**Compact 400 W AC servomotor, no holding brake**

**Who and why**
- Builders of small robots and machine axes need a quick motor with built-in position feedback. Their axes are horizontal or balanced.

**Performance**
- 400 W: 1.27 N m at 3,000 rpm, 3.8 N m peak, 6,000 rpm top speed.
- Runs from the customer's drive: 230 V AC, 320 V DC link, 3 A continuous, 9 A peak.
- Incremental feedback, 2,500 pulses a turn with commutation signals, 5 V supply.
- Rotor inertia at most 0.30 kg cm².
- Shaft loads of 240 N radial at the tip and 70 N axial, together. Bearings last 20,000 h at 3,000 rpm.

**Must fit**
- 60 mm square flange, four M5 bolts on a 70 mm circle, spigot 50 h7 × 3 mm.
- Shaft 14 h6 × 30 mm, 5 × 5 × 20 mm key, M5 thread in the end.
- Face and spigot run-out within 0.04 mm.
- Two short leads with Mini-Universal Mate-N-Lok plugs: four ways for power and earth, nine for feedback.

**Size and mass**
- Body at most 140 mm long behind the mounting face, and inside the flange square.
- Fixed cable exits may stand 15 mm above one side.
- At most 1.6 kg.

**Environment**
- Air to 40 °C, continuous duty, bolted to a black aluminium plate of 250 × 250 × 6 mm.
- IP65, plugs excepted.
- A tug on a lead must not load its connections. Earth must be the last core to part.

**Business**
- 30,000 a year. Mid-priced: cost matters, but not ahead of reliability.
- We are a small-motor maker with winding, machining, presswork, balancing and test in house. Regional suppliers offer castings, forgings, extrusions, mouldings, rubber, sheet metal, sintered parts, coatings and electronics.

The designer's answer:

**What the shaft and the drive ask for**

1.27 N m at 314 rad/s is 399 W, so the rated point is consistent. At 6,000 rpm the back-EMF must stay below the 320 V link. I aim for 33.2 V per 1,000 rpm between lines, which gives 33.2 × 6 × 1.414 = 282 V peak.

The 240 N at the tip acts 40.5 mm ahead of the front bearing's middle, and the bearings stand 74.5 mm apart. The rear one carries 240 × 40.5 / 74.5 = 130 N and the front one 370 N.

**Fitting 400 W inside the bolt pattern**

The M5 bolts sit at the corners of the 60 mm square, so the body must let them pass. A round body would do that but leaves no metal for its own screws. I use a square section with a flute at each corner. An 8.5 mm bolt head clears the flute's root by 0.4 mm, and the eight lobes beside the flutes take M3 screws: four for the end caps, four for the encoder cover.

Along the axis there are 7 mm of flange, 76.5 mm of shell, 4 mm of rear shield, a 0.4 mm gasket gap and 41.6 mm of cover. That makes 129.5 mm.

**A small rotor for low inertia**

The stator is 55 mm across with a 30.5 mm bore and a 46.5 mm stack. At 15 mm radius, rated torque is 85 N over 4,380 mm² of air gap, or 19 kPa. An 18 mm gap radius would give the same torque from a shorter stack, but the inertia of the active parts would rise about 1.4 times and take the rotor past 0.30 kg cm². At 15 mm, magnets give about 0.10, core 0.09, balance rings 0.03 and shaft with the rest 0.07: 0.29 kg cm².

The rotor has eight poles in three rows, each turned 5° from the last to smooth the torque. The tiles are N45SH, 3 mm thick, glued between small ribs on the core. At 6,000 rpm a 2.5 g tile pulls 13 N on about 126 mm² of bond, 0.1 MPa, so I leave out a wrap and keep the air gap at 0.5 mm.

**Winding each tooth in the open**

A one-piece stator ring would be simpler to stamp. But a winding needle would have to enter a 2 mm slot mouth and keep a lane between neighbouring coils, costing each about 1 mm of its 3.25 mm depth. I cannot spare that: 2.7 A in 0.53 mm wire is already 12 A/mm². So there are twelve separate teeth, each with 56 turns, closed into a ring afterwards.

The aluminium shell shrinks over the ring with 0.09 mm of interference. At 150 °C its bore grows 23e-6 × 55 × 130 = 0.16 mm, enough to slip on. Bore tolerance can take 0.03 mm of the grip, and heat at full load about 0.05 mm. The 0.01 mm left must also cover the ring's own tolerance, which is still to be set; epoxy potting backs the grip up. The potting also carries heat from the wire to the shell. A dowel sets the ring's angle, so that the connection board's pads lie under the cable window.

**Bearings**

The 14 mm shaft cannot pass through a 12 mm bore, so the front bearing has a 15 mm bore. I take a 6202. With about 7.6 kN of rating, 370 N gives (7,600 / 370)³ million turns, or 48,000 h at 3,000 rpm. The rear one is a 6001. It also locates the shaft, because a threaded clamp ring can reach it from behind; at the front there is only a 17 mm opening behind the seal. It carries the 70 N thrust plus about 58 N from the wave washer that preloads the front bearing. Its equivalent load is about 291 N; with about 5.1 kN of rating, that gives 30,000 h.

The shaft is C45. Its highest nominal bending stress is about 30 MPa, at the 14.6 mm relief beside the front bearing.

Aluminium seats would open as they warm, so both bearings sit in steel sleeves cast into the end caps. Each sleeve is bored in the same chucking as its cap's register.

**How the pieces are made at 30,000 a year**

- **Shell:** extruded 6063, sawn and bored. As a die casting, even 0.8° of draft over 76.5 mm would take 1.1 mm from a wall that is 2.5 mm at the flats.
- **Flange, shield and cover:** die-cast A380. They are short, have pockets and bosses, and take draft easily. Joint faces square to the axis carry 0.4 mm of stock and are machined.
- **Laminations:** 0.5 mm electrical steel, 1,116 for the teeth and 93 for the rotor of each motor. Only stamping suits that count. The rotor's sheets are bonded into three packs of 31, each drawn as one body.
- **Insulators and cable outlets:** moulded in glass-filled PBT and PA6.
- **Shaft:** turned and knurled under the core. Seal track, bearing seats and knurl crests are ground between the same centres.
- **Flat gaskets:** die-cut.

**Feedback at the back**

An open code disc and reading head would be shorter, but they need clean assembly and careful setting. I buy a closed encoder, 44 mm across and rated to 120 °C. One M3 screw draws its hub onto the shaft, and two slotted holes let the case turn to align commutation.

**Keeping water out and leads in**

A 14 × 25 × 4 mm FKM lip seal runs on the 14 h6 shaft itself, which is hardened there; at 6,000 rpm its lip sees 4.4 m/s. If no maker stocks that size, the seal gets its own mould. O-rings seal both cap registers with 20% squeeze, and a flat gasket seals the cover.

Each lead leaves its outlet at 45° through a squeezed rubber bush. Behind the wall a ferrule, crimped square on the jacket, lies between two ribs and takes pull and twist. The earth core bows out on its way to a lug on the shell, so the phase cores go taut first.

**Assembly and service**

1. Wind the teeth, close the ring, solder the board and shrink on the shell.
2. Solder the phase cores, fasten the earth lug and pot the stator.
3. Build the rotor with its front bearing and flange. That bearing is 35 mm across and the stator bore 30.5 mm, so the rotor enters from the front.
4. Fit the rear shield with its bearing first, then bring the rotor in between centres, which keeps the magnets off the teeth.
5. Fit and align the encoder, plug it in and close the cover. Then fit the power outlet and the oil seal, whose lip goes on over a thin sleeve, clear of the keyway's edges.

Four screws open the cover, and the encoder lead has a loop that lets it come back while plugged in. A notch in the spigot lets a blade reach the oil seal. The potted winding cannot be repaired.

**Check against the brief**

- **Rated torque:** to be tested. With hot magnets I estimate 2.7 A of the drive's 3 A, and 3 × 2.7² × 2.97 Ω = 65 W of copper loss. The rating depends on the specified mounting plate.
- **Peak torque:** to be tested. I estimate 3.8 N m at 7.3 A cold. When hot, a 42 mm stack would give only about 3.6 N m at 9 A, so the stack is 46.5 mm long, for 3.6 × 46.5 / 42 = 3.99 N m. Hot peak torque and inertia must be measured, as neither has a tenth in hand.
- **Top speed:** met without load, 282 V against 320 V. The torque left there is to be tested.
- **Feedback:** pulses and supply met by the bought encoder. Its lead has three pairs, enough for the commutation signals only if they share the pulses' lines; the order must ask for that type, and the drive must read it. Its life in the heat is to be tested: I estimate 95 to 108 °C around it, against a limit of 120 °C.
- **Inertia:** to be tested. I estimate 0.29 kg cm² against 0.30.
- **Shaft loads and bearing life:** loads met: even tripled for the notch, the shaft's 30 MPa makes 90 MPa, against about 250 MPa for C45 in rotating bending. Fatigue life met at the worse bearing: 30,000 h, or 24,000 h if the washer presses with 75 N, against 20,000 h. Grease life at this heat isn't shown: the bearings' order must name a hot-running grease, with its life worked out from the maker's data.
- **Mounting and plugs:** met, with a 60 mm flange, four 5.5 mm holes on a 70 mm circle, a 50 h7 × 3 mm spigot, and plugs of four and nine ways.
- **Shaft:** met. It stands out 30 mm, with its key and M5 thread, and stays 14 h6 right through the seal. A thicker seal track with its relief would leave only 24 mm for a hub.
- **Run-out:** to be tested on each motor.
- **Length:** met, 129.5 mm of 140 mm.
- **Section:** met as drawn. Cable exits aside, the body stays within the 60 mm square. The shell fills it, and flange and rear shield all but do, so their drawings must make 60 mm the upper limit. The warning label lies on a free flat of the cover, which is further in; on the shell's flat it would stand out by 0.1 mm.
- **Cable exits:** met, 13.4 mm where 15 mm is allowed.
- **Mass:** to be weighed. I estimate about 1.5 kg against 1.6 kg; any excess must come off the castings.
- **IP65:** to be tested. The cover's sealing land narrows to 1.1 mm beside the shield screws.
- **Heat on rubber and leads:** to be tested. The shell may reach 105 °C, and ordinary NBR lasts only to about 100 °C, so the O-rings, cover gasket, grommet and bushes must change to FKM. PVC jackets for 105 °C would have nothing in hand, so both jackets are of cross-linked polyolefin rated for 125 °C. There is no temperature sensor in the winding. The shell burns at a touch, so the fitting instructions demand a guard, open to the air, where hands can reach it. To protect the winding, the drive's overload limit must be set from a heating test.
- **Lead tug and earth last:** provided for, to be tested.
- **Cost:** not costed.

**Open points**

Neither the model below nor the instructions have the drive's overload limit yet. The heating test must first show how long the winding bears 9 A.

- **Holding up release:** overload limit, stator ring's tolerance, NBR parts, bearing grease, encoder type.

design.py (build123d, millimetres) builds the pieces and their assembly, and ends with product, the parts list, where each made piece names the folder of its shop programs. Its other words: bodies: what moves as one, the first standing still; joins: how the copies of a body hold; joints: a tree, each at 0 in the pose drawn; cables: drawn only; order: each copy with the way it comes from, and how far; show: about six seconds of the product at work; stands: false if it is held, hung or bolted down; mounted: what a wall, door or bench holds; part_of: the larger machine; carries: the load of its use; yearly: how many are made in a year; spec: the ratings, loads, sizes and flows of such a product; drives: what moves each axis; tools: tool points with their payload. Part 1 of 2:

FILE: design.py
"""AC servomotor, 60 mm frame, 400 W, 8 poles, with incremental encoder and without brake.

Round pieces are built along their own Z. In the product Z runs along +x, from the mounting face to the
back; a station is a distance from the mounting face.
"""
import functools
import math

from build123d import *


# ---------------------------------------------------------------- frame
FRAME, LENGTH = 60, 129.5
HALF = FRAME / 2
FLUTE, FLUTE_R, LOBE_R = 19.7, 6, 1.2  # corner flutes let the mounting bolts pass
TIE_PCD, TIE_ANGLE = 63, 58  # end cap screws; the cover screws take the other four lobes
M3_CLEAR, M25_CLEAR = 3.4, 2.9
LEAD_IN = 0.3
CAST_STOCK, CAST_DRAFT, CORE_DRAFT, CAST_R = 0.4, 1.5, 3, 0.6

# ---------------------------------------------------------------- front flange
FLANGE_T, FLANGE_R = 7, 4
BOLT_PCD, BOLT_HOLE = 70, 5.5  # 60 mm servo flange, M5 bolts
SPIGOT_D, SPIGOT_H = 49.99, 3  # 50 h7
RELIEF_W, RELIEF_DEPTH = 1.3, 0.2  # undercut at the spigot's root
POCKET_IN, POCKET_OUT, POCKET_DEPTH, POCKET_RIB = 16.4, 20.9, 1.5, 2.8
NOTCH_R, FRONT_NOTCH_R, NOTCH_DEPTH = 3.2, 3.4, 3.7
M3_WASHER = (3.2, 6, 0.5)  # ISO 7092
SEAL_D, SEAL_W, SEAL_FLOOR = 25, 4, 2  # radial shaft seal 14 x 25 x 4, in an H8 bore
PRY_W, PRY_R, PRY_DEPTH = 7, 14.8, 2
SHAFT_HOLE = 17
FRONT_BOSS_D, CORE_OUT_R, CORE_FLOOR = 42, 24, 2.5
REGISTER_H, REGISTER_PLAY = 3.5, 0.02
CORD, O_GROOVE_W, O_GROOVE_DEPTH, O_GROOVE_AT = 1, 1.3, 0.79, 0.9  # 20% squeeze, groove 75% full

# ---------------------------------------------------------------- bearings
FRONT_BEARING = (15, 21.4, 35, 11)  # 6202: bore, inner ring, outside, width
REAR_BEARING = (12, 17.1, 28, 8)  # 6001
FRONT_BEARING_AT, REAR_BEARING_AT = 5, 81
SLEEVE_WALL, SLEEVE_PLAY, SLEEVE_GROOVE = 1.5, 0.01, (2, 0.5)
SEAT_STOCK = 0.3  # a side in each sleeve as it is cast in, and on the floor behind it; both are cut in one chucking with the register
WASHER_GAP, WASHER_FREE, WASHER_T, WASHER_IN, WASHER_OUT = 1.5, 2.5, 0.4, 28, 34.4  # 58 N; 40 to 75 N with the gap 0.3 off
FRONT_SLEEVE_AT, FRONT_SLEEVE_L = FRONT_BEARING_AT - WASHER_GAP, FRONT_BEARING[3] + WASHER_GAP
REAR_SLEEVE_L = REAR_BEARING[3] - 0.5
CLAMP_AT = REAR_BEARING_AT + REAR_BEARING[3]
CLAMP_THREAD, CLAMP_PITCH, CLAMP_BORE, CLAMP_T, CLAMP_EDGE, CLAMP_PIN, CLAMP_PIN_PCD = 32, 1, 21, 4, 0.6, 2, 26
CLIP_GROOVE_D, CLIP_GROOVE_W, CLIP_T = 11.5, 1.1, 1  # DIN 471, shaft 12

# ---------------------------------------------------------------- shell
SHELL_L = 76.5
SHELL_END = FLANGE_T + SHELL_L
GROOVE_FROM, GROOVE_FLOOR, GROOVE_TO, GROOVE_DEPTH = 9.5, (12.3, 13.2), 14.3, 1.4
FRONT_BORE, STATOR_BORE = 54, 55  # the step between them stops the stator
TIE_THREAD, TIE_DRILL, TIP_ROOM = 8, 10.5, 4.5  # the cover screws' tips stand free in the shell
WINDOW_AT, WINDOW_L, WINDOW_W = 77.65, 16.4, 3.2  # the phase cores pass here
DOWEL_AT, DOWEL_D, DOWEL_L, DOWEL_FIT, DOWEL_IN = 67.5, 2.5, 4, 0.02, 0.55  # it stands into the bore and clocks the stator
GROMMET_T, GROMMET_EAR, GROMMET_GRIP = 2.4, 1, 0.4
EARTH_AT, EARTH_Y, LUG_T, LUG_L, BARREL_D, LOCK_T = 73.5, 11, 0.8, 8, 2.8, 0.6  # the lug's seat is kept free of anodising

# ---------------------------------------------------------------- rear shield and cover
SHIELD_T = 4
CONE_D, CONE_FOOT_D, LIP_T, LIP_D, SHIELD_RIM_R = 31, 41, 2, 24, 24.5
REAR_BOSS_D, REAR_BOSS_H, THREAD_RELIEF = 38, 9.5, (CLAMP_THREAD + 0.4, 1.5)
LUG_D, LUG_H, LUG_THREAD, LUG_DRILL = 7, 10.5, 6, 8  # the lugs hold the encoder's spring plate 1 clear of boss and clamp ring
GASKET_T, GASKET_GAP, GASKET_INSET, GASKET_BORE = 0.5, 0.4, 0.3, 49  # the cover's screws, at 0.75 N m, squeeze it by 20%
COVER_AT = SHELL_END + SHIELD_T + GASKET_GAP
CROWN_D, CROWN_H = 46, 1
COVER_L = LENGTH - CROWN_H - COVER_AT
COVER_HALF, COVER_WALL, COVER_DRAFT, ROOM_DRAFT, COVER_EDGE = 29.9, 2.3, 0.8, 1.4, 1
ROOM_R, ROOM_BAY = 27.2, 22  # the room is round, with a bay toward each flat
HEAD_ROOM, COVER_SEAT = 3.4, 37.2  # notch over each shield screw; seat of each cover screw
RIB_Y, RIB_W, RIB_R, RIB_FROM, RIB_THREAD, RIB_DRILL = 8.5, 8, 22.4, 14.5, 5.2, 5.9  # the outlet's screws end blind in two ribs
COVER_HOLE, COVER_HOLE_AT = 8, 104.7  # the lead's inner plug passes it end first
LABEL_T = 0.1
RATING_AT, RATING_W, RATING_H, RATING_DROP = 103.5, 21, 27.5, 2.5
WARNING_AT, WARNING_SIDE, WARNING_DROP = 103.5, 14.5, 6  # on the cover's free side; on the shell it would stand out of the square

# ---------------------------------------------------------------- stator
TEETH, STACK_AT, STACK_L, SHEET = 12, 23, 46.5, 0.5  # a stack of 42 would miss the peak torque when hot
LAYERS = round(STACK_L / SHEET)
STACK_END = STACK_AT + STACK_L
SHRINK, AIR_BORE = 0.09, 30.5  # in the shell's H7 bore the ring stays tight at full load
TOOTH_W, SHOE_W, SLOT_FROM, SLOT_TO, PUNCH_R = 4.6, 5.9, 16.1, 24.4, 0.2
TONGUE_AT, TONGUE_R, TONGUE_PLAY, PEG_AT, PEG_HOLE = 26.4, 0.5, 0.03, 25.35, 1.5
BACK_NOTCH_W, BACK_NOTCH_DEPTH = DOWEL_D + 0.1, 0.7
# a coil side has room for 58 wires in six layers
TURNS, WIRE_COPPER, WIRE_D, COIL_DEPTH = 56, 0.53, 0.6, 3.25  # IEC 60317 grade 2
LINER_T, LINER_OUT, LINER_LAP, LINER_GAP = 0.18, 2, 1.3, 0.08  # paper; past each end of the stack; lap of its flaps; between neighbours
SADDLE_H, SADDLE_R, SKIRT_L, PEG_D, PEG_L = 2.5, 0.6, 1.8, 1.4, 1.8
INNER_CHEEK, OUTER_CHEEK, PIN_BLOCK = (0.85, 7.9, 4.6), (1, 11.8, 6.2), (2, 8.4, 4.6)  # thick, wide, high
WIRE_SLOT, WRAP_ROOM, WRAP_H = 1, 2.3, 1.2
GATE_STUB = (0.15, 2, 1)  # what the gate leaves on the pin block's back
TERMINAL_D, TERMINAL_L, TERMINAL_PITCH, TERMINAL_IN, TERMINAL_FIT = 0.8, 6, 6.1, 2.6, 0.005  # the knurl on each pin's shank anchors it, and isn't drawn
BOARD_AT, BOARD_T, BOARD_D, BOARD_BORE, TERMINAL_HOLE = STACK_END + OUTER_CHEEK[2], 1.2, 54, 32, 1.05
PAD_Y, PAD_PITCH, PAD_HOLE = 21.5, 6.2, 1.1
POT_FRONT, POT_FRONT_RIM, POT_REAR, POT_REAR_RIM = 16.6, 11.5, 78, 79.5

# ---------------------------------------------------------------- rotor
SHAFT_OUT, SHAFT_D = 30, 13.995  # 14 h6
KEY_W, KEY_L, KEYWAY_W, KEYWAY_DEPTH, KEYWAY_L = 5, 20, 4.97, 3, 22.5  # DIN 6885, 5 x 5, tight seat P9
END_THREAD, END_THREAD_L, END_DRILL_L = 5, 10, 13  # M5
END_SINK, STUB_SINK = 7, 4.4  # 60 degree centres
SEAT_FIT, COLLAR_D = 0.005, 20  # k5 seats: a C3 bearing keeps about 0.008 of its clearance when warm
CORE_SEAT, CORE_FIT = 16, 0.04  # over the crests of the knurl, which are ground with the bearing seats
TRACK_END = 2.6  # the 14 h6 runs on under the seal, induction hardened from -3.8, then ground; the front bearing passes over it freely
STUB_D, STUB_AT, STUB_END, STUB_THREAD_L, STUB_DRILL_L = 7.99, 95, 103.5, 10, 12.5
POLES, ROWS, SKEW = 8, 3, 5
CORE_D, RIB, MAGNET_T, MAGNET_EDGE, GLUE, MAGNET_PLAY = 23.5, (0.8, 0.5), 3, 1.2, 0.05, 0.1
CLOCK_HOLE, CLOCK_PCD = 1.5, 19.8
RING_D, RING_T, RING_GROOVE = 27.5, 4, (0.8, 0.5)
CAP_D, CAP_L, CAP_WALL, CAP_END, CAP_HOLE, CAP_GRIP, CAP_SEAT, CAP_DRAFT = 17, 29.5, 1.5, 2.5, 4.8, 13.8, 6, 1.3

# ---------------------------------------------------------------- encoder
ENCODER_AT = SHELL_END + LUG_H
ENCODER_D, ENCODER_FROM, ENCODER_L, ENCODER_PLATE = 44, 2.5, 22, 0.4
ENCODER_END = ENCODER_AT + ENCODER_FROM + ENCODER_L
ENCODER_PCD, ENCODER_ANGLE, ENCODER_TRIM, HUB_D, HUB_SEAT = 40, 135, 3, 13, 110.5
ENCODER_BACK, HUB_GAP, HUB_SCREW_WAY = 1, 0.5, 6.2  # the case's back closes over the hub, and keeps the lead's loop off it
INNER_PLUG, INNER_PITCH, INNER_WAYS = (13, 4.5, 3.2), 1.25, 9  # wide, long, thick
SOCKET_X, SOCKET_WALL, SOCKET_DEPTH = 13.8, 0.6, 3.3  # on the encoder's back, open downward
LOOP_AT, LOOP_R, LOOP_DROP, LOOP_RUN = 124.5, 8.6, 7, 24.6  # the lead's service loop; LOOP_RUN is its radius between encoder and cover

# ---------------------------------------------------------------- cable outlets
# station, length, width, height; crown's radius and place; height of the cable's mouth; the plate's screws and their ribs; the foot's screws
POWER = dict(at=51, l=31, w=34, h=13.4, crown=45, apex=15, mouth=8.8, plate_y=8.5, rib=10.4, foot_x=15.5, foot_y=13)
SIGNAL = dict(at=92.5, l=21, w=24, h=12.4, crown=30, apex=9.5, mouth=8.4, plate_y=6.4, rib=14, foot_x=15, foot_y=7.5)
OUTLET_DRAFT, OUTLET_R, OUTLET_WALL, SILL = 2, 1.5, 2.4, 2.4
OUTLET_LIP, FOAM_RECESS, FOAM_T, FOAM_BAND, FOAM_PLAY = 0.9, 1, 1.5, 1.5, 0.1
PLATE_T, SLOPE_WALL, SLOPE, SLOPE_RIB = 2.5, 2.8, 45, 4.6
PANEL_AT, PANEL_W, PANEL_L, PANEL_DEPTH = -1.2, 3.6, 29.6, 0.3  # the sunk ends of the power outlet's plate
FOOT_SEAT, FOOT_BORE, FOOT_PAD = 3.5, 5, 4.5
TAPPER_D, TAPPER_L, TAPPER_HEAD, TAPPER_PILOT, PILOT_DEPTH = 2.5, 7.5, 4.7, 2.1, 5.5
LEAD_D, LEAD_HOLE, CORE_WIRE_D, BUNDLE_D = 6, 6.2, 1.5, 2.8
BUSH_D, BUSH_POCKET, BUSH_T = 8.4, 1.6, 2
STOP_W, STOP_R, STOP_L = 7.4, 1.5, 2.5  # the collar is crimped square
JAW_GAP, JAW_T, JAW_L = STOP_W + 0.3, 1.2, 10.8  # two ribs keep it from turning

# ---------------------------------------------------------------- leads, as they lie tied on the motor
POWER_COIL = [(45.5, 3.6, 77), (39.6, 13.1, 81.7), (36.4, 24.8, 80.3), (31.3, 35.2, 76.6), (21.5, 42.4, 76.9), (10.8, 44.1, 82.3), (2.9, 39.6, 90.4),
              (0.2, 30.1, 97.5), (3, 18.7, 100.4), (10.5, 9.3, 97.9), (20.7, 5.2, 92.7), (31.8, 4.2, 87.4), (43.2, 1.1, 83.9), (54.3, -3.8, 82),
              (66, -6.6, 79.3), (75.6, -13.4, 76.1), (79.6, -24.6, 73.7), (76.3, -36.3, 72.6), (67.1, -44.1, 72.4), (55, -45.1, 72.9),
              (44.6, -38.9, 74.6), (39.3, -28.1, 76.8)]
SIGNAL_COIL = [(84.6, 0.8, 75), (72.6, -0.1, 78.3), (60.3, 1.5, 79.7), (50, 8, 77.6), (44.8, 16.8, 70.6), (44.6, 27.3, 64.1), (46.9, 39.5, 62.5),
               (47.3, 51.3, 66), (42.6, 59.9, 73.5), (34.3, 61.8, 82.5), (26, 56.4, 89.9), (20.5, 46.4, 94.8), (20.6, 34.3, 97.1), (26.8, 23.7, 95.6),
               (35.1, 15.8, 90.5), (44.8, 8.8, 86.8), (56.1, 3.4, 86.1), (68.1, 0.2, 86), (79.1, -5.6, 86.6), (84.9, -16.5, 87.3), (83.3, -28.7, 87.2),
               (75.2, -37.9, 86.5), (63.3, -40.7, 84.5), (52, -35.9, 82.9), (45.7, -25.4, 82), (44.1, -13.5, 78.6), (42, -2.1, 74)]
POWER_END = Plane((33.8, 8.4, 79.4), (0.98, 0.15, 0), (-0.15, 0.98, 0.07))  # where the jacket ends; z points out of it
POWER_PLUG = Plane((28.1, 18.3, 81.2), (0.76, 0.63, 0), (-0.63, 0.76, 0.2))
SIGNAL_PLUG = Plane((30.5, 21.6, 68.6), (0.82, 0.48, 0), (-0.48, 0.82, -0.31))
TIE = Plane((42, 4.5, 80), (0.75, 0.62, 0), (0.62, -0.75, -0.22))
TIE_CORNERS = [(14, -11.5), (-2.8, -12.3), (-17.8, -1), (-6.7, 8.9), (11, 11.7)]
TIE_WIRE, TIE_TURNS = 2.2, 4
PIN_PITCH, PLUG_BODY, PLUG_NOSE, SILO, PIN_DEPTH = 4.14, 13.5, 10.5, 3.7, 3  # Mini-Universal Mate-N-Lok
HOOD_L, HOOD_W, HOOD_LAP = 20.5, 17, 6.5
BARB_AT, BARB_L, BARB_W, BARB_H = 3.5, 2, 4, 0.4  # the hood catches on the plug
HOOD_PANEL, HOOD_PANEL_AT, HOOD_SEAM = (0.3, 3.5, 8), 9.5, 0.3  # deep, wide, long
PLUG_RIB = (0.5, 1.2, 6)  # high, wide, long
SLEEVE_D, SLEEVE_L, SLEEVES_AT = 6.9, 15, (-15, -34)
SIGNAL_SLEEVE_L, SIGNAL_SLEEVE_AT = 10, -11

BASE = (Align.CENTER, Align.CENTER, Align.MIN)
TOP = (Align.CENTER, Align.CENTER, Align.MAX)


def tan(degrees):
    return math.tan(math.radians(degrees))


def polar(radius, degrees):
    return radius * math.cos(math.radians(degrees)), radius * math.sin(math.radians(degrees))


def turned(points, degrees):
    """Points (x, y, ...) turned about the origin."""
    c, s = polar(1, degrees)
    return [(c * x - s * y, s * x + c * y, *rest) for x, y, *rest in points]


def four(radius, first):
    return [polar(radius, first + 90 * k) for k in range(4)]


BOLTS = four(BOLT_PCD / 2, 45)
TIES = four(TIE_PCD / 2, TIE_ANGLE)
COVER_TIES = four(TIE_PCD / 2, 90 - TIE_ANGLE)
LUGS = [polar(ENCODER_PCD / 2, ENCODER_ANGLE + a) for a in (0, 180)]
TERMINALS = [(SLOT_TO + PIN_BLOCK[0] / 2, side * TERMINAL_PITCH / 2) for side in (-1, 1)]  # a coil's start and finish
PADS = [(k * PAD_PITCH, PAD_Y) for k in (1, 0, -1)]
TOOTH_ANGLES = [60 + k * 360 / TEETH for k in range(TEETH)]
FOOT_TEETH = (TOOTH_ANGLES[0], TOOTH_ANGLES[2])  # under the power outlet's screws


# ================================================================ sketches
def half_section(*points):
    """Half a section, (radius, z), to revolve about Z."""
    with BuildSketch(Plane.XZ) as sketch:
        Polygon(*points, align=None)
    return sketch.sketch


def outline(corners, plane=Plane.XY):
    """A face through corners (x, y, radius)."""
    with BuildSketch() as sketch:
        Polygon(*[c[:2] for c in corners], align=None)
        for x, y, radius in corners:
            if radius:
                fillet(sketch.vertices().sort_by_distance((x, y, 0))[0], radius)
    face = sketch.sketch.face()
    return plane * (face if face.normal_at().Z > 0 else -face)


def fluted(inset=0.0, grooves=False):
    """Corners of the body's section: a square with a flute at each corner; the shell has two grooves a side."""
    flat, flute = HALF - inset, FLUTE - inset
    corner = [(flat, flute, LOBE_R), (flute, flute, FLUTE_R + inset), (flute, flat, LOBE_R)]
    floor = flat - GROOVE_DEPTH
    groove = [(flat, GROOVE_FROM, 0.5), *((floor, y, 0.5) for y in GROOVE_FLOOR), (flat, GROOVE_TO, 0.5)]
    side = [(x, -y, r) for x, y, r in groove[::-1]] + groove if grooves else []
    half = side + corner + turned(corner, 90)
    return half + turned(half, 180)


def drafted(corners_at, z0, z1, degrees):
    """Two sections to loft: corners_at(inset) at z0, and drawn in by the draft at z1."""
    return [outline(corners_at(0), Plane.XY.offset(z0)), outline(corners_at(abs(z1 - z0) * tan(degrees)), Plane.XY.offset(z1))]


def lobe_notch(centre, grow=0.0):
    """Corners of the room for a screw head that takes the whole lobe away."""
    x, y = (abs(v) - NOTCH_R - grow for v in centre)
    sx, sy = (math.copysign(1, v) for v in centre)
    return [(sx * x, sy * y, NOTCH_R + grow), (sx * (x + 12), sy * y, 0), (sx * (x + 12), sy * (y + 12), 0), (sx * x, sy * (y + 12), 0)]


def ring(bore, outside, width, edge=0.0):
    with BuildPart() as part:
        Cylinder(outside / 2, width, align=BASE)
        if edge:
            chamfer(part.edges().filter_by(GeomType.CIRCLE), edge)
        Cylinder(bore / 2, width, align=BASE, mode=Mode.SUBTRACT)
    return part.part


def drilled(d, depth):
    """A drill's hole from z = 0 down, with its 140 degree point, as a tool to subtract."""
    with BuildPart() as hole:
        revolve(half_section((0, 0), (d / 2, 0), (d / 2, -depth), (0, -depth - d / 2 / tan(70))), Axis.Z)
    return hole.part


def tapped(d, pitch, thread, depth):
    """The same, tapped."""
    with BuildPart() as hole:
        add(drilled(d - pitch, depth))
        Cylinder(d / 2, thread, align=TOP)
    return hole.part


def register(d, root, way):
    """(radius, z) along an end cap's register, from its root to its end: O-ring groove and lead-in."""
    r = (d - REGISTER_PLAY) / 2
    steps = [(r, 0), (r, O_GROOVE_AT), (r - O_GROOVE_DEPTH, O_GROOVE_AT), (r - O_GROOVE_DEPTH, O_GROOVE_AT + O_GROOVE_W),
             (r, O_GROOVE_AT + O_GROOVE_W), (r, REGISTER_H - LEAD_IN), (r - LEAD_IN, REGISTER_H)]
    return [(radius, root + way * z) for radius, z in steps]


# ================================================================ end caps
def sleeve_section(bearing, length, lead_in=LEAD_IN):
    inner, outer = (bearing[2] + SLEEVE_PLAY) / 2, bearing[2] / 2 + SLEEVE_WALL
    a, b = (length - SLEEVE_GROOVE[0]) / 2, (length + SLEEVE_GROOVE[0]) / 2
    key = outer - SLEEVE_GROOVE[1]  # the casting keys into this groove
    mouth = [(inner + lead_in, length), (inner, length - lead_in)] if lead_in else [(inner, length)]
    return [(inner, 0), (outer, 0), (outer, a), (key, a), (key, b), (outer, b), (outer, length), *mouth]


def make_front_sleeve():
    with BuildPart() as sleeve:
        revolve(half_section(*sleeve_section(FRONT_BEARING, FRONT_SLEEVE_L)), Axis.Z)
    return sleeve.part


def make_rear_sleeve():
    with BuildPart() as sleeve:
        revolve(half_section(*sleeve_section(REAR_BEARING, REAR_SLEEVE_L)), Axis.Z)
    return sleeve.part


def sleeve_blank(bearing, length):
    """A sleeve as it goes into the die, with stock in its bore."""
    bore = (bearing[2] + SLEEVE_PLAY) / 2 - SEAT_STOCK
    with BuildPart() as blank:
        revolve(half_section((bore, 0), *sleeve_section(bearing, length, 0)[1:-1], (bore, length)), Axis.Z)
    return blank.part


def sleeve_room(bearing, length, at, stock=0.0):
    """Half section of what a sleeve and the core pin in it keep free in a casting, whose floor has `stock` on it."""
    bore = (bearing[2] + SLEEVE_PLAY) / 2 - stock
    floor = [(0, stock), (bore, stock), (bore, 0)] if stock else [(0, 0)]
    return [(r, z + at) for r, z in [*floor, *sleeve_section(bearing, length, 0)[1:-1], (0, length)]]


def spigot_pocket(z, inset):
    with BuildSketch(Plane.XY.offset(z)) as pocket:
        Circle(POCKET_OUT - inset)
        Circle(POCKET_IN + inset, mode=Mode.SUBTRACT)
        with Locations(Rot(0, 0, 45) * Pos(POCKET_RIB / 2 + inset, POCKET_RIB / 2 + inset)):
            Rectangle(HALF, HALF, align=Align.MIN, mode=Mode.INTERSECT)
        fillet(pocket.vertices(), 1.5 - inset)
    return pocket.sketch


def screw_notch(inset):
    """Corners of a front screw's notch: square to the edge on the bolt's side, at 45 degrees on the other."""
    (x, y), r, out = TIES[0], FRONT_NOTCH_R - inset, HALF + 2
    apex = y - r * (1 + math.sqrt(2))
    return [(x + r, apex, r), (x + r, out, 0), (x + r - (out - apex), out, 0)]


def pry_notch(inset):
    """Corners of the notch at which a blade gets at the oil seal's case."""
    x, y = PRY_W / 2 - inset, inset - PRY_R
    return [(-x, y, 1.5 - inset), (x, y, 1.5 - inset), (x, -SHAFT_HOLE / 2, 0), (-x, -SHAFT_HOLE / 2, 0)]


@functools.cache
def front_flange_casting():
    front, back, nose = -CAST_STOCK, FLANGE_T + CAST_STOCK, -SPIGOT_H - CAST_STOCK
    rim, boss, lean = back + REGISTER_H, FRONT_SLEEVE_AT + FRONT_SLEEVE_L, tan(CORE_DRAFT)
    spigot, collar, seal, hole = SPIGOT_D / 2 + CAST_STOCK, FRONT_BORE / 2 + CAST_STOCK, SEAL_D / 2 - CAST_STOCK, SHAFT_HOLE / 2 - CAST_STOCK
    with BuildPart() as casting:
        with BuildSketch(Plane.XY.offset(back)):
            RectangleRounded(FRAME, FRAME, FLANGE_R)
        extrude(amount=front - back, taper=CAST_DRAFT)
        revolve(outline([(0, nose, 0), (spigot, nose, 0), (spigot + SPIGOT_H * lean, front, CAST_R), (spigot + 2, front, 0), (spigot + 2, back, 0), (0, back, 0)], Plane.XZ), Axis.Z)
        revolve(outline([(0, back - 1, 0), (collar + 1, back - 1, 0), (collar + 1, back, 0), (collar + REGISTER_H * lean, back, CAST_R), (collar, rim, 0), (0, rim, 0)], Plane.XZ), Axis.Z)
        revolve(half_section((0, rim), (FRONT_BOSS_D / 2 + (boss - rim) * lean, rim), (FRONT_BOSS_D / 2, boss), (0, boss)), Axis.Z)
        # cored out between boss and register
        core = [(FRONT_BOSS_D / 2 + (boss - CORE_FLOOR) * lean, CORE_FLOOR, 0.9), (CORE_OUT_R, CORE_FLOOR, 0.9),
                (CORE_OUT_R + (boss - CORE_FLOOR) * lean, boss, 0), (FRONT_BOSS_D / 2, boss, 0)]
        revolve(outline(core, Plane.XZ), Axis.Z, mode=Mode.SUBTRACT)
        revolve(half_section(*sleeve_room(FRONT_BEARING, FRONT_SLEEVE_L, FRONT_SLEEVE_AT, SEAT_STOCK)), Axis.Z, mode=Mode.SUBTRACT)
        floor = SEAL_FLOOR - CAST_STOCK
        revolve(outline([(0, nose, 0), (seal, nose, 0), (seal - (floor - nose) * lean, floor, CAST_R), (hole, floor, 0),
                         (hole - 0.2, FRONT_SLEEVE_AT + SEAT_STOCK, 0), (0, FRONT_SLEEVE_AT + SEAT_STOCK, 0)], Plane.XZ), Axis.Z, mode=Mode.SUBTRACT)
        with BuildPart(mode=Mode.PRIVATE) as pocket:
            loft([spigot_pocket(nose, 0), spigot_pocket(POCKET_DEPTH - SPIGOT_H, 0.7)])
            fillet(pocket.edges().group_by(Axis.Z)[-1], CAST_R)
        with PolarLocations(0, 4):
            add(pocket.part, mode=Mode.SUBTRACT)
        with BuildPart(mode=Mode.SUBTRACT) as pry:
            loft(drafted(pry_notch, nose, PRY_DEPTH - SPIGOT_H, 10))
            fillet(pry.edges().group_by(Axis.Z)[-1], CAST_R)
        notch = loft(drafted(screw_notch, front, NOTCH_DEPTH, CORE_DRAFT), mode=Mode.PRIVATE)
        with PolarLocations(0, 4):
            add(notch, mode=Mode.SUBTRACT)
        with Locations(*[(x, y, front) for x, y in BOLTS]):
            Cone(BOLT_HOLE / 2 - 0.2, BOLT_HOLE / 2 - 0.2 - (back - front) * lean, back - front, align=BASE, mode=Mode.SUBTRACT)
    return casting.part


SPIGOT = [(SPIGOT_D / 2 - LEAD_IN, -SPIGOT_H), (SPIGOT_D / 2, LEAD_IN - SPIGOT_H), (SPIGOT_D / 2, -RELIEF_W),
          (SPIGOT_D / 2 - RELIEF_DEPTH, RELIEF_DEPTH / tan(15) - RELIEF_W), (SPIGOT_D / 2 - RELIEF_DEPTH, 0)]
SEAL_SEAT = [(SEAL_D / 2 + LEAD_IN, -SPIGOT_H), (SEAL_D / 2, 2 * LEAD_IN - SPIGOT_H), (SEAL_D / 2, SEAL_FLOOR), (SHAFT_HOLE / 2, SEAL_FLOOR),
             (SHAFT_HOLE / 2, FRONT_SLEEVE_AT + 0.3)]


def make_front_flange():
    nose, far = -SPIGOT_H - 1, FRAME
    with BuildPart() as flange:
        add(front_flange_casting())
        # mounting face, spigot and seal seat
        revolve(half_section((0, nose), (far, nose), (far, 0), *SPIGOT[::-1], *SEAL_SEAT, (0, SEAL_SEAT[-1][1])), Axis.Z, mode=Mode.SUBTRACT)
        # back face and register
        end = FLANGE_T + REGISTER_H
        revolve(half_section((far, FLANGE_T), *register(FRONT_BORE, FLANGE_T, 1), (CORE_OUT_R, end), (CORE_OUT_R, end + 1), (far, end + 1)),
                Axis.Z, mode=Mode.SUBTRACT)
        # the wave washer's seat
        revolve(half_section(*sleeve_room(FRONT_BEARING, FRONT_SLEEVE_L, FRONT_SLEEVE_AT)), Axis.Z, mode=Mode.SUBTRACT)
        with Locations(*BOLTS):
            Cylinder(BOLT_HOLE / 2, 3 * FLANGE_T, mode=Mode.SUBTRACT)
        with Locations(*TIES):
            Cylinder(M3_CLEAR / 2, FLANGE_T, align=BASE, mode=Mode.SUBTRACT)
    return flange.part


SHIELD_SLEEVE_AT = REAR_BEARING_AT - SHELL_END
SHIELD_NOSE = SHIELD_SLEEVE_AT - LIP_T
THREAD_FLOOR = SHIELD_SLEEVE_AT + REAR_SLEEVE_L
LUG_CLEAR = ENCODER_PCD / 2 + LUG_D / 2 + 0.6


@functools.cache
def rear_shield_casting():
    front, back, top, lug, lean = -CAST_STOCK, SHIELD_T + CAST_STOCK, REAR_BOSS_H, LUG_H + CAST_STOCK, tan(CORE_DRAFT)
    collar, rim, boss = STATOR_BORE / 2 + CAST_STOCK, front - REGISTER_H, REAR_BOSS_D / 2
    with BuildPart() as casting:
        loft(drafted(fluted, front, back, CAST_DRAFT))
        hub = [(0, SHIELD_NOSE, 0), (CONE_D / 2, SHIELD_NOSE, 0), (CONE_FOOT_D / 2, front, 1), (SHIELD_RIM_R, front, 1), (SHIELD_RIM_R + REGISTER_H * lean, rim, 0),
               (collar, rim, 0), (collar + REGISTER_H * lean, front, CAST_R), (collar + 1, front, 0), (collar + 1, back, 0), (boss + (top - back) * lean, back, 1), (boss, top, 0), (0, top, 0)]
        revolve(outline(hub, Plane.XZ), Axis.Z)
        with Locations(*[(x, y, back) for x, y in LUGS]):
            Cone(LUG_D / 2 + (lug - back) * lean, LUG_D / 2, lug - back, align=BASE)
        revolve(half_section(*sleeve_room(REAR_BEARING, REAR_SLEEVE_L, SHIELD_SLEEVE_AT, SEAT_STOCK)), Axis.Z, mode=Mode.SUBTRACT)
        bore = (CLAMP_THREAD - CLAMP_PITCH) / 2 - 0.2
        revolve(half_section((0, SHIELD_NOSE), (LIP_D / 2, SHIELD_NOSE), (LIP_D / 2 + 0.2, SHIELD_SLEEVE_AT + SEAT_STOCK), (LIP_D / 2, THREAD_FLOOR),
                             (bore - (top - THREAD_FLOOR) * lean, THREAD_FLOOR), (bore, top), (0, top)), Axis.Z, mode=Mode.SUBTRACT)
    return casting.part


def make_rear_shield():
    far, relief, thread = FRAME, THREAD_RELIEF[0] / 2, CLAMP_THREAD / 2
    with BuildPart() as shield:
        add(rear_shield_casting())
        revolve(half_section((far, 0), *register(STATOR_BORE, 0, -1), (SHIELD_RIM_R - 1, -REGISTER_H), (SHIELD_RIM_R - 1, SHIELD_NOSE), (far, SHIELD_NOSE)),
                Axis.Z, mode=Mode.SUBTRACT)
        # gasket face, encoder seats, and the clamp ring's thread with its relief
        revolve(half_section((far, SHIELD_T), (LUG_CLEAR, SHIELD_T), (LUG_CLEAR, LUG_H), (thread, LUG_H), (thread, THREAD_FLOOR + THREAD_RELIEF[1]),
                             (relief, THREAD_FLOOR + THREAD_RELIEF[1]), (relief, THREAD_FLOOR), (0, THREAD_FLOOR), (0, LUG_H + 1), (far, LUG_H + 1)),
                Axis.Z, mode=Mode.SUBTRACT)
        # the lip, faced square to the bearing's seat
        revolve(half_section(*sleeve_room(REAR_BEARING, REAR_SLEEVE_L, SHIELD_SLEEVE_AT)), Axis.Z, mode=Mode.SUBTRACT)
        with Locations(*TIES):
            Cylinder(M3_CLEAR / 2, SHIELD_T, align=BASE, mode=Mode.SUBTRACT)
        with Locations(*COVER_TIES):
            Cylinder(3 / 2, SHIELD_T, align=BASE, mode=Mode.SUBTRACT)
        with Locations(*[(x, y, LUG_H) for x, y in LUGS]):
            add(tapped(3, 0.5, LUG_THREAD, LUG_DRILL), mode=Mode.SUBTRACT)
    return shield.part


def make_clamp_ring():
    """It clamps the rear bearing's outer ring against the shield's lip, and goes in with threadlocker."""
    outer, inner, c = CLAMP_THREAD / 2, CLAMP_BORE / 2, CLAMP_EDGE
    with BuildPart() as piece:
        revolve(half_section((inner, 0), (outer - c, 0), (outer, c), (outer, CLAMP_T - c), (outer - c, CLAMP_T), (inner, CLAMP_T)), Axis.Z)
        with PolarLocations(CLAMP_PIN_PCD / 2, 2, 90):  # for a pin spanner
            Cylinder(CLAMP_PIN / 2, CLAMP_T, align=BASE, mode=Mode.SUBTRACT)
    return piece.part


# ================================================================ shell
# the outlet's screw holes lie outside its gasket, each over a tooth's notch; the resin shuts them from below, and the screws' patch seals them
FOOT_HOLES = [(side * POWER["foot_y"], POWER["at"] + POWER["foot_x"] - FLANGE_T) for side in (-1, 1)]
EARTH_HOLE, DOWEL_HOLE = (EARTH_Y, EARTH_AT - FLANGE_T), (0, DOWEL_AT - FLANGE_T)


def make_shell():
    front, rear, step = FRONT_BORE / 2, STATOR_BORE / 2, STACK_AT - FLANGE_T
    with BuildPart() as shell:
        extrude(outline(fluted(grooves=True)), SHELL_L)
        revolve(half_section((0, 0), (front + LEAD_IN, 0), (front, 2 * LEAD_IN), (front, step), (rear, step), (rear, SHELL_L - 2 * LEAD_IN),
                             (rear + LEAD_IN, SHELL_L), (0, SHELL_L)), Axis.Z, mode=Mode.SUBTRACT)
        with Locations(*[Pos(x, y, SHELL_L) for x, y in TIES], *[Pos(x, y, 0) * Rot(180, 0, 0) for x, y in TIES]):
            add(tapped(3, 0.5, TIE_THREAD, TIE_DRILL), mode=Mode.SUBTRACT)
        with Locations(*[(x, y, SHELL_L) for x, y in COVER_TIES]):
            add(drilled(M3_CLEAR, TIP_ROOM), mode=Mode.SUBTRACT)
        with BuildSketch(Plane.XZ.offset(-HALF)):
            with Locations((0, WINDOW_AT - FLANGE_T)):
                SlotOverall(WINDOW_L, WINDOW_W)
            with Locations(*FOOT_HOLES):
                Circle(2.5 / 2)
            with Locations(EARTH_HOLE):
                Circle(3 / 2)
            with Locations(DOWEL_HOLE):
                Circle((DOWEL_D - DOWEL_FIT) / 2)
        extrude(amount=HALF / 2, mode=Mode.SUBTRACT)
    return shell.part


def make_core_grommet():
    """It keeps the phase cores off the window's edge and dams the potting; its ears lie on the shell."""
    with BuildPart() as grommet:
        with BuildSketch():
            SlotOverall(WINDOW_L + GROMMET_GRIP, WINDOW_W + GROMMET_GRIP)
        extrude(amount=-GROMMET_T)
        with BuildSketch():
            SlotOverall(WINDOW_L + 2 * GROMMET_EAR, WINDOW_W + GROMMET_GRIP)
        extrude(amount=GROMMET_EAR)
        with Locations(*[(x, 0) for x, y in PADS]):
            Cylinder(CORE_WIRE_D / 2 + 0.05, 3 * GROMMET_T, mode=Mode.SUBTRACT)
    return grommet.part


# ================================================================ encoder cover
def cover_face(side):
    """The plane of a drafted flat of the cover, with its x along the motor: side 0 is the top, 90 the labelled side."""
    c, s = polar(1, COVER_DRAFT)
    return Plane(Rot(0, 0, side) * Plane((0, COVER_HALF, 0), (0, -s, c), (0, c, s)).location)


def cover_room(z):
    """The section of the room inside the cover at z."""
    inset = z * tan(ROOM_DRAFT)
    with BuildSketch(Plane.XY.offset(z)) as room:
        Circle(ROOM_R - inset)
        for turn in (0, 90):
            Rectangle(2 * (COVER_HALF - COVER_WALL - inset), ROOM_BAY - 2 * inset, rotation=turn)
        fillet(room.vertices(), 0.9)
    return room.sketch


@functools.cache
def cover_outside():
    gap = HALF - COVER_HALF - CAST_STOCK * tan(COVER_DRAFT)
    with BuildPart() as outside:
        loft(drafted(lambda inset: fluted(gap + inset), -CAST_STOCK, COVER_L, COVER_DRAFT))
        fillet(outside.edges().group_by(Axis.Z)[-1], COVER_EDGE)
        with Locations((0, 0, COVER_L)):
            Cone(CROWN_D / 2 + CROWN_H, CROWN_D / 2, CROWN_H, align=BASE)
        for centre in COVER_TIES:
            loft(drafted(lambda inset: lobe_notch(centre, -inset), COVER_L, COVER_SEAT, CORE_DRAFT), mode=Mode.SUBTRACT)
    return outside.part


@functools.cache
def cover_casting():
    floor = COVER_L - COVER_WALL
    with BuildPart() as casting:
        add(cover_outside())
        for centre in TIES:
            loft(drafted(lambda inset: lobe_notch(centre, -inset), -CAST_STOCK, HEAD_ROOM, CORE_DRAFT), mode=Mode.SUBTRACT)
        with BuildPart(mode=Mode.SUBTRACT) as room:
            loft([cover_room(-CAST_STOCK), cover_room(floor)])
            fillet(room.edges().group_by(Axis.Z)[-1], 0.8)
            with Locations((0, 0, floor)):
                Cone(CROWN_D / 2 - 1, CROWN_D / 2 - 1 - CROWN_H, CROWN_H, align=BASE)
            with BuildSketch(Plane.XY.offset(RIB_FROM)):
                with Locations(*[(side * RIB_Y, RIB_R + 4) for side in (-1, 1)]):
                    RectangleRounded(RIB_W, 8, 1)
            extrude(amount=COVER_L - RIB_FROM, taper=-ROOM_DRAFT, mode=Mode.SUBTRACT)
    return casting.part


COVER_FOOT_HOLES = [(SIGNAL["at"] + SIGNAL["foot_x"] - COVER_AT, side * SIGNAL["foot_y"]) for side in (-1, 1)]
COVER_LEAD_HOLE = (COVER_HOLE_AT - COVER_AT, 0)


def make_encoder_cover():
    with BuildPart() as cover:
        add(cover_casting())
        split(bisect_by=Plane.XY)  # gasket face
        with Locations(*COVER_TIES):
            Cylinder(M3_CLEAR / 2, COVER_SEAT, align=BASE, mode=Mode.SUBTRACT)
        with BuildSketch(cover_face(0)):
            with Locations(COVER_LEAD_HOLE):
                Circle(COVER_HOLE / 2)
        extrude(amount=-8, mode=Mode.SUBTRACT)
        with Locations(*[cover_face(0).location * Pos(spot) for spot in COVER_FOOT_HOLES]):
            add(tapped(2.5, 0.45, RIB_THREAD, RIB_DRILL), mode=Mode.SUBTRACT)
    return cover.part


def make_cover_gasket():
    with BuildPart() as gasket:
        with BuildSketch():
            add(outline(fluted(GASKET_INSET)))
            for centre in TIES:
                add(outline(lobe_notch(centre)), mode=Mode.SUBTRACT)
            Circle(GASKET_BORE / 2, mode=Mode.SUBTRACT)
            with Locations(*COVER_TIES):
                Circle(3.2 / 2, mode=Mode.SUBTRACT)
        extrude(amount=GASKET_T)
    return gasket.part


RATING = [(x * RATING_W / 2, y * RATING_H / 2, 1.5) for x, y in ((1, -1), (1, 1), (-1, 1), (-1, -1))]
WARNING = [(WARNING_SIDE / 2, 0, 0.5), (0, WARNING_SIDE / 2 * tan(60), 0.5), (-WARNING_SIDE / 2, 0, 0.5)]


def make_rating_label():
    with BuildPart() as label:
        extrude(outline(RATING), LABEL_T)
    return label.part


def make_warning_label():
    with BuildPart() as label:
        extrude(outline(WARNING), LABEL_T)
    return label.part


# ================================================================ stator; a tooth points from the bore along its own +X
def make_stator_lamination():
    """One T-shaped segment. Its tongue lies in its neighbour's groove; the winder, and then the shell's dowel, take the notch in its back."""
    pitch, far = 180 / TEETH, STATOR_BORE
    half = [(0, SHOE_W / 2), (SLOT_FROM, SHOE_W / 2), (SLOT_FROM, TOOTH_W / 2), (SLOT_TO, TOOTH_W / 2), (SLOT_TO, SLOT_TO * tan(pitch)), (far, far * tan(pitch))]
    with BuildPart() as segment:
        with BuildSketch() as sketch:
            Circle((STATOR_BORE + SHRINK) / 2)
            Circle(AIR_BORE / 2, mode=Mode.SUBTRACT)
            Polygon(*[(x, -y) for x, y in half], *half[::-1], align=None, mode=Mode.INTERSECT)
            fillet([v for v in sketch.vertices() if abs(v.Y) < SHOE_W / 2 + 0.1], PUNCH_R)
            with Locations(polar(TONGUE_AT, pitch)):
                Circle(TONGUE_R)
            with Locations(polar(TONGUE_AT, -pitch)):
                Circle(TONGUE_R + TONGUE_PLAY, mode=Mode.SUBTRACT)
            with Locations(((STATOR_BORE + SHRINK) / 2, 0)):
                RectangleRounded(2 * BACK_NOTCH_DEPTH, BACK_NOTCH_W, PUNCH_R, mode=Mode.SUBTRACT)
            with Locations((PEG_AT, 0)):
                Circle(PEG_HOLE / 2, mode=Mode.SUBTRACT)
        extrude(amount=SHEET)
    return segment.part


def flap(x, papers):
    """The y that lies so many thicknesses of paper inside a tooth's share of the slot."""
    return x * tan(180 / TEETH) - (LINER_GAP / 2 + papers * LINER_T) / math.cos(math.pi / TEETH)


def liner_section(papers):
    """Corners of the liner's outside (0) or inside (1)."""
    t, radius = papers * LINER_T, 0 if papers else PUNCH_R
    near, far, lap = SLOT_FROM + t, SLOT_TO - t, SLOT_TO - t - LINER_LAP
    seam = [(far, flap(far, 2), 0), (lap, flap(lap, 2), 0), (lap, flap(lap, 1), 0)] if papers else [(far, flap(far, 0), radius)]
    return [(near, TOOTH_W / 2 + t, radius), (far, TOOTH_W / 2 + t, radius), *seam, (near, flap(near, papers), radius)]


def make_slot_liner():
    """Insulating paper right round one coil side: on tooth, shoe and yoke, and between the phases. Each end laps an insulator.

    It lies open while the tooth is wound; its two flaps are then folded over the coil and stuck down, one over the other.
    """
    with BuildPart() as liner:
        with BuildSketch():
            add(outline(liner_section(0)))
            add(outline(liner_section(1)), mode=Mode.SUBTRACT)
        extrude(amount=STACK_L / 2 + LINER_OUT, both=True)
    return liner.part


COIL_FROM, COIL_TO, COIL_BORE = SLOT_FROM + LINER_T, SLOT_TO - LINER_T, TOOTH_W + 2 * LINER_T
WRAP_D = TERMINAL_D + 2 * WIRE_D
CHEEKS = [(SLOT_FROM - INNER_CHEEK[0], INNER_CHEEK), (SLOT_TO, OUTER_CHEEK), (SLOT_TO, PIN_BLOCK)]  # where each begins
SKIRT_W = (INNER_CHEEK[1] - SHOE_W) / 2 - 0.05


def cheek(x, size):
    with BuildSketch() as sketch:
        with Locations((x + size[0] / 2, 0)):
            Rectangle(*size[:2])
    return sketch.sketch


@functools.cache
def make_end_insulator():
    """The coil turns over its saddle, between two cheeks. A peg stands in the stack, and two skirts straddle the shoe.

    The rear one carries the coil's terminal pins, and the board lies on its outer cheek.
    """
    with BuildPart() as insulator:
        with BuildSketch(Plane.YZ.offset(SLOT_FROM - 0.5)) as saddle:
            Rectangle(TOOTH_W, SADDLE_H, align=(Align.CENTER, Align.MIN))
            fillet(saddle.vertices().group_by(Axis.Y)[-1], SADDLE_R)
        extrude(amount=SLOT_TO - SLOT_FROM + 1)
        for x, size in CHEEKS:
            extrude(cheek(x, size), size[2], taper=0.6)
        with BuildSketch(Plane.XY.offset(SADDLE_H)):  # the start of the wire leaves from under the coil
            with Locations((SLOT_TO + PIN_BLOCK[0] / 2, 0)):
                Rectangle(PIN_BLOCK[0] + 1, WIRE_SLOT)
        extrude(amount=OUTER_CHEEK[2], taper=-0.6, mode=Mode.SUBTRACT)
        with BuildSketch(Plane.XY.offset(PIN_BLOCK[2])):  # room to wrap the wire round each pin
            with Locations(*TERMINALS):
                Rectangle(PIN_BLOCK[0] + 1, WRAP_ROOM)
        extrude(amount=OUTER_CHEEK[2], taper=-0.6, mode=Mode.SUBTRACT)
        with Locations(*[(x, y, PIN_BLOCK[2]) for x, y in TERMINALS]):
            Cylinder((TERMINAL_D - TERMINAL_FIT) / 2, TERMINAL_IN, align=TOP, mode=Mode.SUBTRACT)
        with BuildSketch():
            with Locations(*[(SLOT_FROM - INNER_CHEEK[0] / 2, side * (INNER_CHEEK[1] - SKIRT_W) / 2) for side in (-1, 1)]):
                Rectangle(INNER_CHEEK[0], SKIRT_W)
        extrude(amount=-SKIRT_L, taper=2)
        with Locations((PEG_AT, 0)):
            Cone(PEG_D / 2 - 0.1, PEG_D / 2, PEG_L, align=TOP)
    return insulator.part


def coil_turn(x, build):
    """The outline of the turn that lies `build` above liners and saddles, at x along the tooth."""
    with BuildSketch(Plane.YZ.offset(x)) as turn:
        RectangleRounded(COIL_BORE + 2 * build, STACK_L + 2 * SADDLE_H + 2 * build, SADDLE_R + build)
    return turn.sketch


def coil_build(x):
    return min(flap(x, 1) - COIL_BORE / 2, COIL_DEPTH)


COIL_KNEE = COIL_FROM + (COIL_DEPTH - coil_build(COIL_FROM)) / tan(180 / TEETH)  # from here on the coil has all its layers


def make_coil():
    """Wound in layers about the stack's middle; each end is wrapped round a terminal pin and soldered."""
    # the turns are one body, and so is each wrap
    (pin, start), (_, finish) = TERMINALS
    low, high, out = STACK_L / 2 + SADDLE_H + WIRE_D / 2 + 0.05, STACK_L / 2 + PIN_BLOCK[2] + WRAP_H / 2, pin + 0.4
    with BuildPart() as coil:
        loft([coil_turn(x, coil_build(x)) for x in (COIL_FROM, COIL_KNEE, COIL_TO)], ruled=True)
        extrude(coil_turn(COIL_FROM, 0), COIL_TO - COIL_FROM, mode=Mode.SUBTRACT)
        with BuildLine() as lead:
            FilletPolyline((COIL_TO - WIRE_D, 0, low), (out, 0, low), (out, 0, high), (out, start + TERMINAL_D / 2, high), radius=WIRE_D)
        with BuildSketch(Plane(lead.line @ 0, z_dir=lead.line % 0)):
            Circle(WIRE_D / 2)
        sweep(path=lead.line)
        with Locations(Pos(COIL_TO - WIRE_D, finish, high) * Rot(0, 90, 0)):
            Cylinder(WIRE_D / 2, pin - COIL_TO, align=BASE)
        with Locations(*[(x, y, high) for x, y in TERMINALS]):
            Cylinder(WRAP_D / 2, WRAP_H)
            Cylinder(TERMINAL_D / 2 + 0.02, WRAP_H, mode=Mode.SUBTRACT)
    return coil.part


def make_ring_board():
    with BuildPart() as board:
        with BuildSketch():
            Circle(BOARD_D / 2)
            Circle(BOARD_BORE / 2, mode=Mode.SUBTRACT)
            with Locations(*[p for angle in TOOTH_ANGLES for p in turned(TERMINALS, angle)]):
                Circle(TERMINAL_HOLE / 2, mode=Mode.SUBTRACT)
            with Locations(*PADS):
                Circle(PAD_HOLE / 2, mode=Mode.SUBTRACT)
        extrude(amount=BOARD_T)
    return board.part

def make_potting():
    """Epoxy poured under vacuum round a bore plug: a cap over each end of the winding, joined through the slots' mouths."""
    # the resin that soaks in between wires, paper and insulators is left out, and only the notches under the outlet's screws are drawn filled
    bore, front, rear = AIR_BORE / 2 + 0.1, FRONT_BORE / 2, STATOR_BORE / 2
    middle, mouth = STACK_AT + STACK_L / 2, SLOT_FROM / math.cos(math.pi / TEETH) - 0.45
    with BuildPart() as end:  # what an insulator and the liners' ends displace
        for x, size in [*CHEEKS, (SLOT_TO + PIN_BLOCK[0], GATE_STUB)]:
            extrude(cheek(x, size), size[2])
        extrude(outline([(x, side * (flap(x, 0) + 0.01), 0) for x, side in ((SLOT_FROM, -1), (SLOT_TO, -1), (SLOT_TO, 1), (SLOT_FROM, 1))]), LINER_OUT)
    with BuildPart() as tooth:  # what one wound tooth displaces
        with Locations((0, 0, middle)):
            add(loft([coil_turn(x, coil_build(at) + 0.02) for x, at in ((SLOT_FROM, COIL_FROM), (COIL_KNEE, COIL_KNEE), (SLOT_TO, COIL_TO))], ruled=True, mode=Mode.PRIVATE))
        with Locations(Pos(0, 0, STACK_END), Pos(0, 0, STACK_AT) * Rot(180, 0, 0)):
            add(end.part)
        with Locations((0, 0, STACK_END)):
            add(extrude(cheek(SLOT_TO, PIN_BLOCK), OUTER_CHEEK[2], mode=Mode.PRIVATE))
        with Locations(*[(x, y, BOARD_AT) for x, y in TERMINALS]):
            Cylinder(TERMINAL_D / 2, STACK_END + PIN_BLOCK[2] - TERMINAL_IN + TERMINAL_L - BOARD_AT, align=BASE)
    with BuildPart() as potting:
        revolve(half_section((bore, POT_FRONT), (FRONT_BOSS_D / 2 + 1, POT_FRONT), (front - 0.5, POT_FRONT_RIM), (front, POT_FRONT_RIM), (front, STACK_AT), (bore, STACK_AT)), Axis.Z)
        revolve(half_section((bore, STACK_END), (rear, STACK_END), (rear, POT_REAR_RIM), (bore + 4, POT_REAR_RIM), (bore, POT_REAR)), Axis.Z)
        with Locations(*[Rot(0, 0, angle) for angle in TOOTH_ANGLES]):
            add(tooth.part, mode=Mode.SUBTRACT)
        with Locations(*[Rot(0, 0, angle + 180 / TEETH) * Pos(bore + 0.35, 0, middle) for angle in TOOTH_ANGLES]):
            Box(mouth - bore, 0.2, STACK_L, align=(Align.MIN, Align.CENTER, Align.CENTER))
        with BuildSketch(Plane.XY.offset(STACK_AT)):
            with Locations(*[Rot(0, 0, angle) * Pos((STATOR_BORE + SHRINK) / 2, 0) for angle in FOOT_TEETH]):
                RectangleRounded(2 * BACK_NOTCH_DEPTH, BACK_NOTCH_W, PUNCH_R)
            Circle(rear, mode=Mode.INTERSECT)
        extrude(amount=STACK_L)
        revolve(half_section((BOARD_BORE / 2, BOARD_AT), (BOARD_D / 2, BOARD_AT), (BOARD_D / 2, BOARD_AT + BOARD_T), (BOARD_BORE / 2, BOARD_AT + BOARD_T)),
                Axis.Z, mode=Mode.SUBTRACT)
        with BuildSketch(Plane.XZ.offset(1 - PAD_Y)):  # the phase cores
            with Locations(*[(x, WINDOW_AT) for x, y in PADS]):
                Circle(CORE_WIRE_D / 2 + 0.25)
        extrude(amount=PAD_Y - HALF, mode=Mode.SUBTRACT)
    return potting.part


# ================================================================ rotor
FRONT_SEAT, REAR_SEAT = FRONT_BEARING[0] + SEAT_FIT, REAR_BEARING[0] + SEAT_FIT
COLLAR_FROM, COLLAR_TO = FRONT_BEARING_AT + FRONT_BEARING[3], STACK_AT - RING_T
CORE_SEAT_END, NECK_D, TAIL_SHAFT_D = STACK_END + RING_T + 0.5, 15.5, 11.9
KEY_AT = KEYWAY_L - KEY_W / 2 - KEY_L - SHAFT_OUT
PRESS_SEAT, EDGE = CORE_SEAT + CORE_FIT, LEAD_IN
SEAT_LEAD, FRONT_SEAT_NOSE, REAR_SEAT_NOSE = 0.8, 14.9, 11.8  # each bearing's seat begins with a ground taper
# (diameter, station) from the tip to the collar, and from the collar to the encoder's end
SHAFT_FRONT = [(SHAFT_D - 4 * EDGE, -SHAFT_OUT), (SHAFT_D, 2 * EDGE - SHAFT_OUT), (SHAFT_D, TRACK_END), (FRONT_SEAT_NOSE, TRACK_END + SEAT_LEAD),
               (FRONT_SEAT, TRACK_END + 2 * SEAT_LEAD), (FRONT_SEAT, COLLAR_FROM), (COLLAR_D - 2 * EDGE, COLLAR_FROM), (COLLAR_D, COLLAR_FROM + EDGE)]
SHAFT_REAR = [(COLLAR_D, COLLAR_TO - EDGE), (COLLAR_D - 2 * EDGE, COLLAR_TO), (PRESS_SEAT, COLLAR_TO), (PRESS_SEAT, CORE_SEAT_END), (NECK_D, CORE_SEAT_END + 1),
              (NECK_D, REAR_BEARING_AT), (REAR_SEAT, REAR_BEARING_AT), (REAR_SEAT, CLAMP_AT - SEAT_LEAD), (REAR_SEAT_NOSE, CLAMP_AT),
              (TAIL_SHAFT_D, CLAMP_AT + CLIP_GROOVE_W), (TAIL_SHAFT_D, STUB_AT - EDGE),
              (TAIL_SHAFT_D - 2 * EDGE, STUB_AT), (STUB_D, STUB_AT), (STUB_D, STUB_END - EDGE), (STUB_D - 2 * EDGE, STUB_END)]
# (floor, station) of the grinding reliefs and of the circlip's groove, all of one width
SHAFT_GROOVES = [(FRONT_SEAT - 0.4, COLLAR_FROM - CLIP_GROOVE_W), (PRESS_SEAT - 0.4, COLLAR_TO),
                 (REAR_SEAT - 0.4, REAR_BEARING_AT), (CLIP_GROOVE_D, CLAMP_AT)]


def make_shaft():
    with BuildPart() as shaft:
        revolve(half_section((0, -SHAFT_OUT), *[(d / 2, z) for d, z in SHAFT_FRONT + SHAFT_REAR], (0, STUB_END)), Axis.Z)
        for floor, z in SHAFT_GROOVES:
            with Locations((0, 0, z)):
                add(ring(floor, COLLAR_D + 1, CLIP_GROOVE_W), mode=Mode.SUBTRACT)
        with Locations(Pos(0, 0, -SHAFT_OUT) * Rot(180, 0, 0)):
            add(tapped(END_THREAD, 0.8, END_THREAD_L, END_DRILL_L), mode=Mode.SUBTRACT)
            Cone(0, END_SINK / 2, END_SINK / 2 / tan(30), align=TOP, mode=Mode.SUBTRACT)
        with Locations((0, 0, STUB_END)):
            add(tapped(3, 0.5, STUB_THREAD_L, STUB_DRILL_L), mode=Mode.SUBTRACT)
            Cone(0, STUB_SINK / 2, STUB_SINK / 2 / tan(30), align=TOP, mode=Mode.SUBTRACT)
        with BuildSketch(Plane.XZ.offset(KEYWAY_DEPTH - SHAFT_D / 2)):
            with Locations((0, -SHAFT_OUT)):
                SlotOverall(2 * KEYWAY_L, KEYWAY_W, rotation=90)
        extrude(amount=-KEY_W, mode=Mode.SUBTRACT)
    return shaft.part


def make_key():
    with BuildPart() as key:
        Box(KEY_W, KEY_W, KEY_L, align=(Align.CENTER, Align.MIN, Align.MIN))
        chamfer(key.edges().filter_by(Axis.Z), 0.2)
    return key.part


ROW_TURNS = [SKEW * (row - (ROWS - 1) / 2) for row in range(ROWS)]
PACK_TURNS = [turn * (1 + 360 / POLES / SKEW) for turn in ROW_TURNS]  # each pack stands a pole and the skew past the last


def make_rotor_pack():
    """The stamped sheets under one row of magnets, bonded. Each pack takes another pair of holes on the press tool's two pins, which sets the skew."""
    # the sheets, each SHEET thick, are one body
    with BuildPart() as pack:
        with BuildSketch():
            Circle(CORE_D / 2)
            with PolarLocations(CORE_D / 2, POLES, 180 / POLES):  # ribs space the magnets
                Rectangle(2 * RIB[1], RIB[0])
            Circle(CORE_SEAT / 2, mode=Mode.SUBTRACT)
            for turn in PACK_TURNS:
                with PolarLocations(CLOCK_PCD / 2, 2, -turn):
                    Circle(CLOCK_HOLE / 2, mode=Mode.SUBTRACT)
        extrude(amount=STACK_L / ROWS)
    return pack.part


def make_magnet():
    """A crowned tile about the rotor's axis."""
    seat = CORE_D / 2 + GLUE
    half = 180 / POLES - math.degrees((RIB[0] / 2 + MAGNET_PLAY) / seat)
    with BuildPart() as magnet:
        with BuildSketch():
            with BuildLine():
                ThreePointArc(polar(seat, -half), (seat, 0), polar(seat, half))
                ThreePointArc(polar(seat + MAGNET_EDGE, -half), (CORE_D / 2 + MAGNET_T, 0), polar(seat + MAGNET_EDGE, half))
                for side in (-1, 1):
                    Line(polar(seat, side * half), polar(seat + MAGNET_EDGE, side * half))
            make_face()
        extrude(amount=STACK_L / ROWS - 2 * MAGNET_PLAY)
    return magnet.part


def make_balance_ring():
    """The finished rotor is balanced by drilling into the rim, from the groove: 2 g mm a hole of 2.5 x 4, and 7 g mm from four."""
    # these holes differ from rotor to rotor, and are left out
    inner, outer, c = CORE_SEAT / 2, RING_D / 2, LEAD_IN
    a, b, floor = (RING_T - RING_GROOVE[0]) / 2, (RING_T + RING_GROOVE[0]) / 2, RING_D / 2 - RING_GROOVE[1]
    with BuildPart() as piece:
        revolve(half_section((inner, 0), (outer, 0), (outer, a), (floor, a), (floor, b), (outer, b), (outer, RING_T - c), (outer - c, RING_T),
                             (inner + c, RING_T), (inner, RING_T - c)), Axis.Z)
    return piece.part


def cap_section(z, radius, rib, top):
    with BuildSketch(Plane.XY.offset(z)) as section:
        Circle(radius)
        with Locations((0, top / 2)):
            RectangleRounded(rib, top, rib / 2 - 2.2)
    return section.sketch


def cap_room():
    """The room for shaft and key: a short straight seat grips the tip."""
    grow, top = (CAP_L - CAP_END - CAP_SEAT) * tan(CAP_DRAFT), SHAFT_D / 2 - KEYWAY_DEPTH + KEY_W + 0.1
    seat = (CAP_GRIP / 2, KEY_W + 0.2, top)
    with BuildPart() as room:
        loft([cap_section(CAP_END, *seat), cap_section(CAP_END + CAP_SEAT, CAP_GRIP / 2 + 0.06, KEY_W + 0.32, top + 0.06),
              cap_section(CAP_L, CAP_GRIP / 2 + 0.25 + grow, KEY_W + 0.7 + 2 * grow, top + 0.25 + grow)], ruled=True)
    return room.part
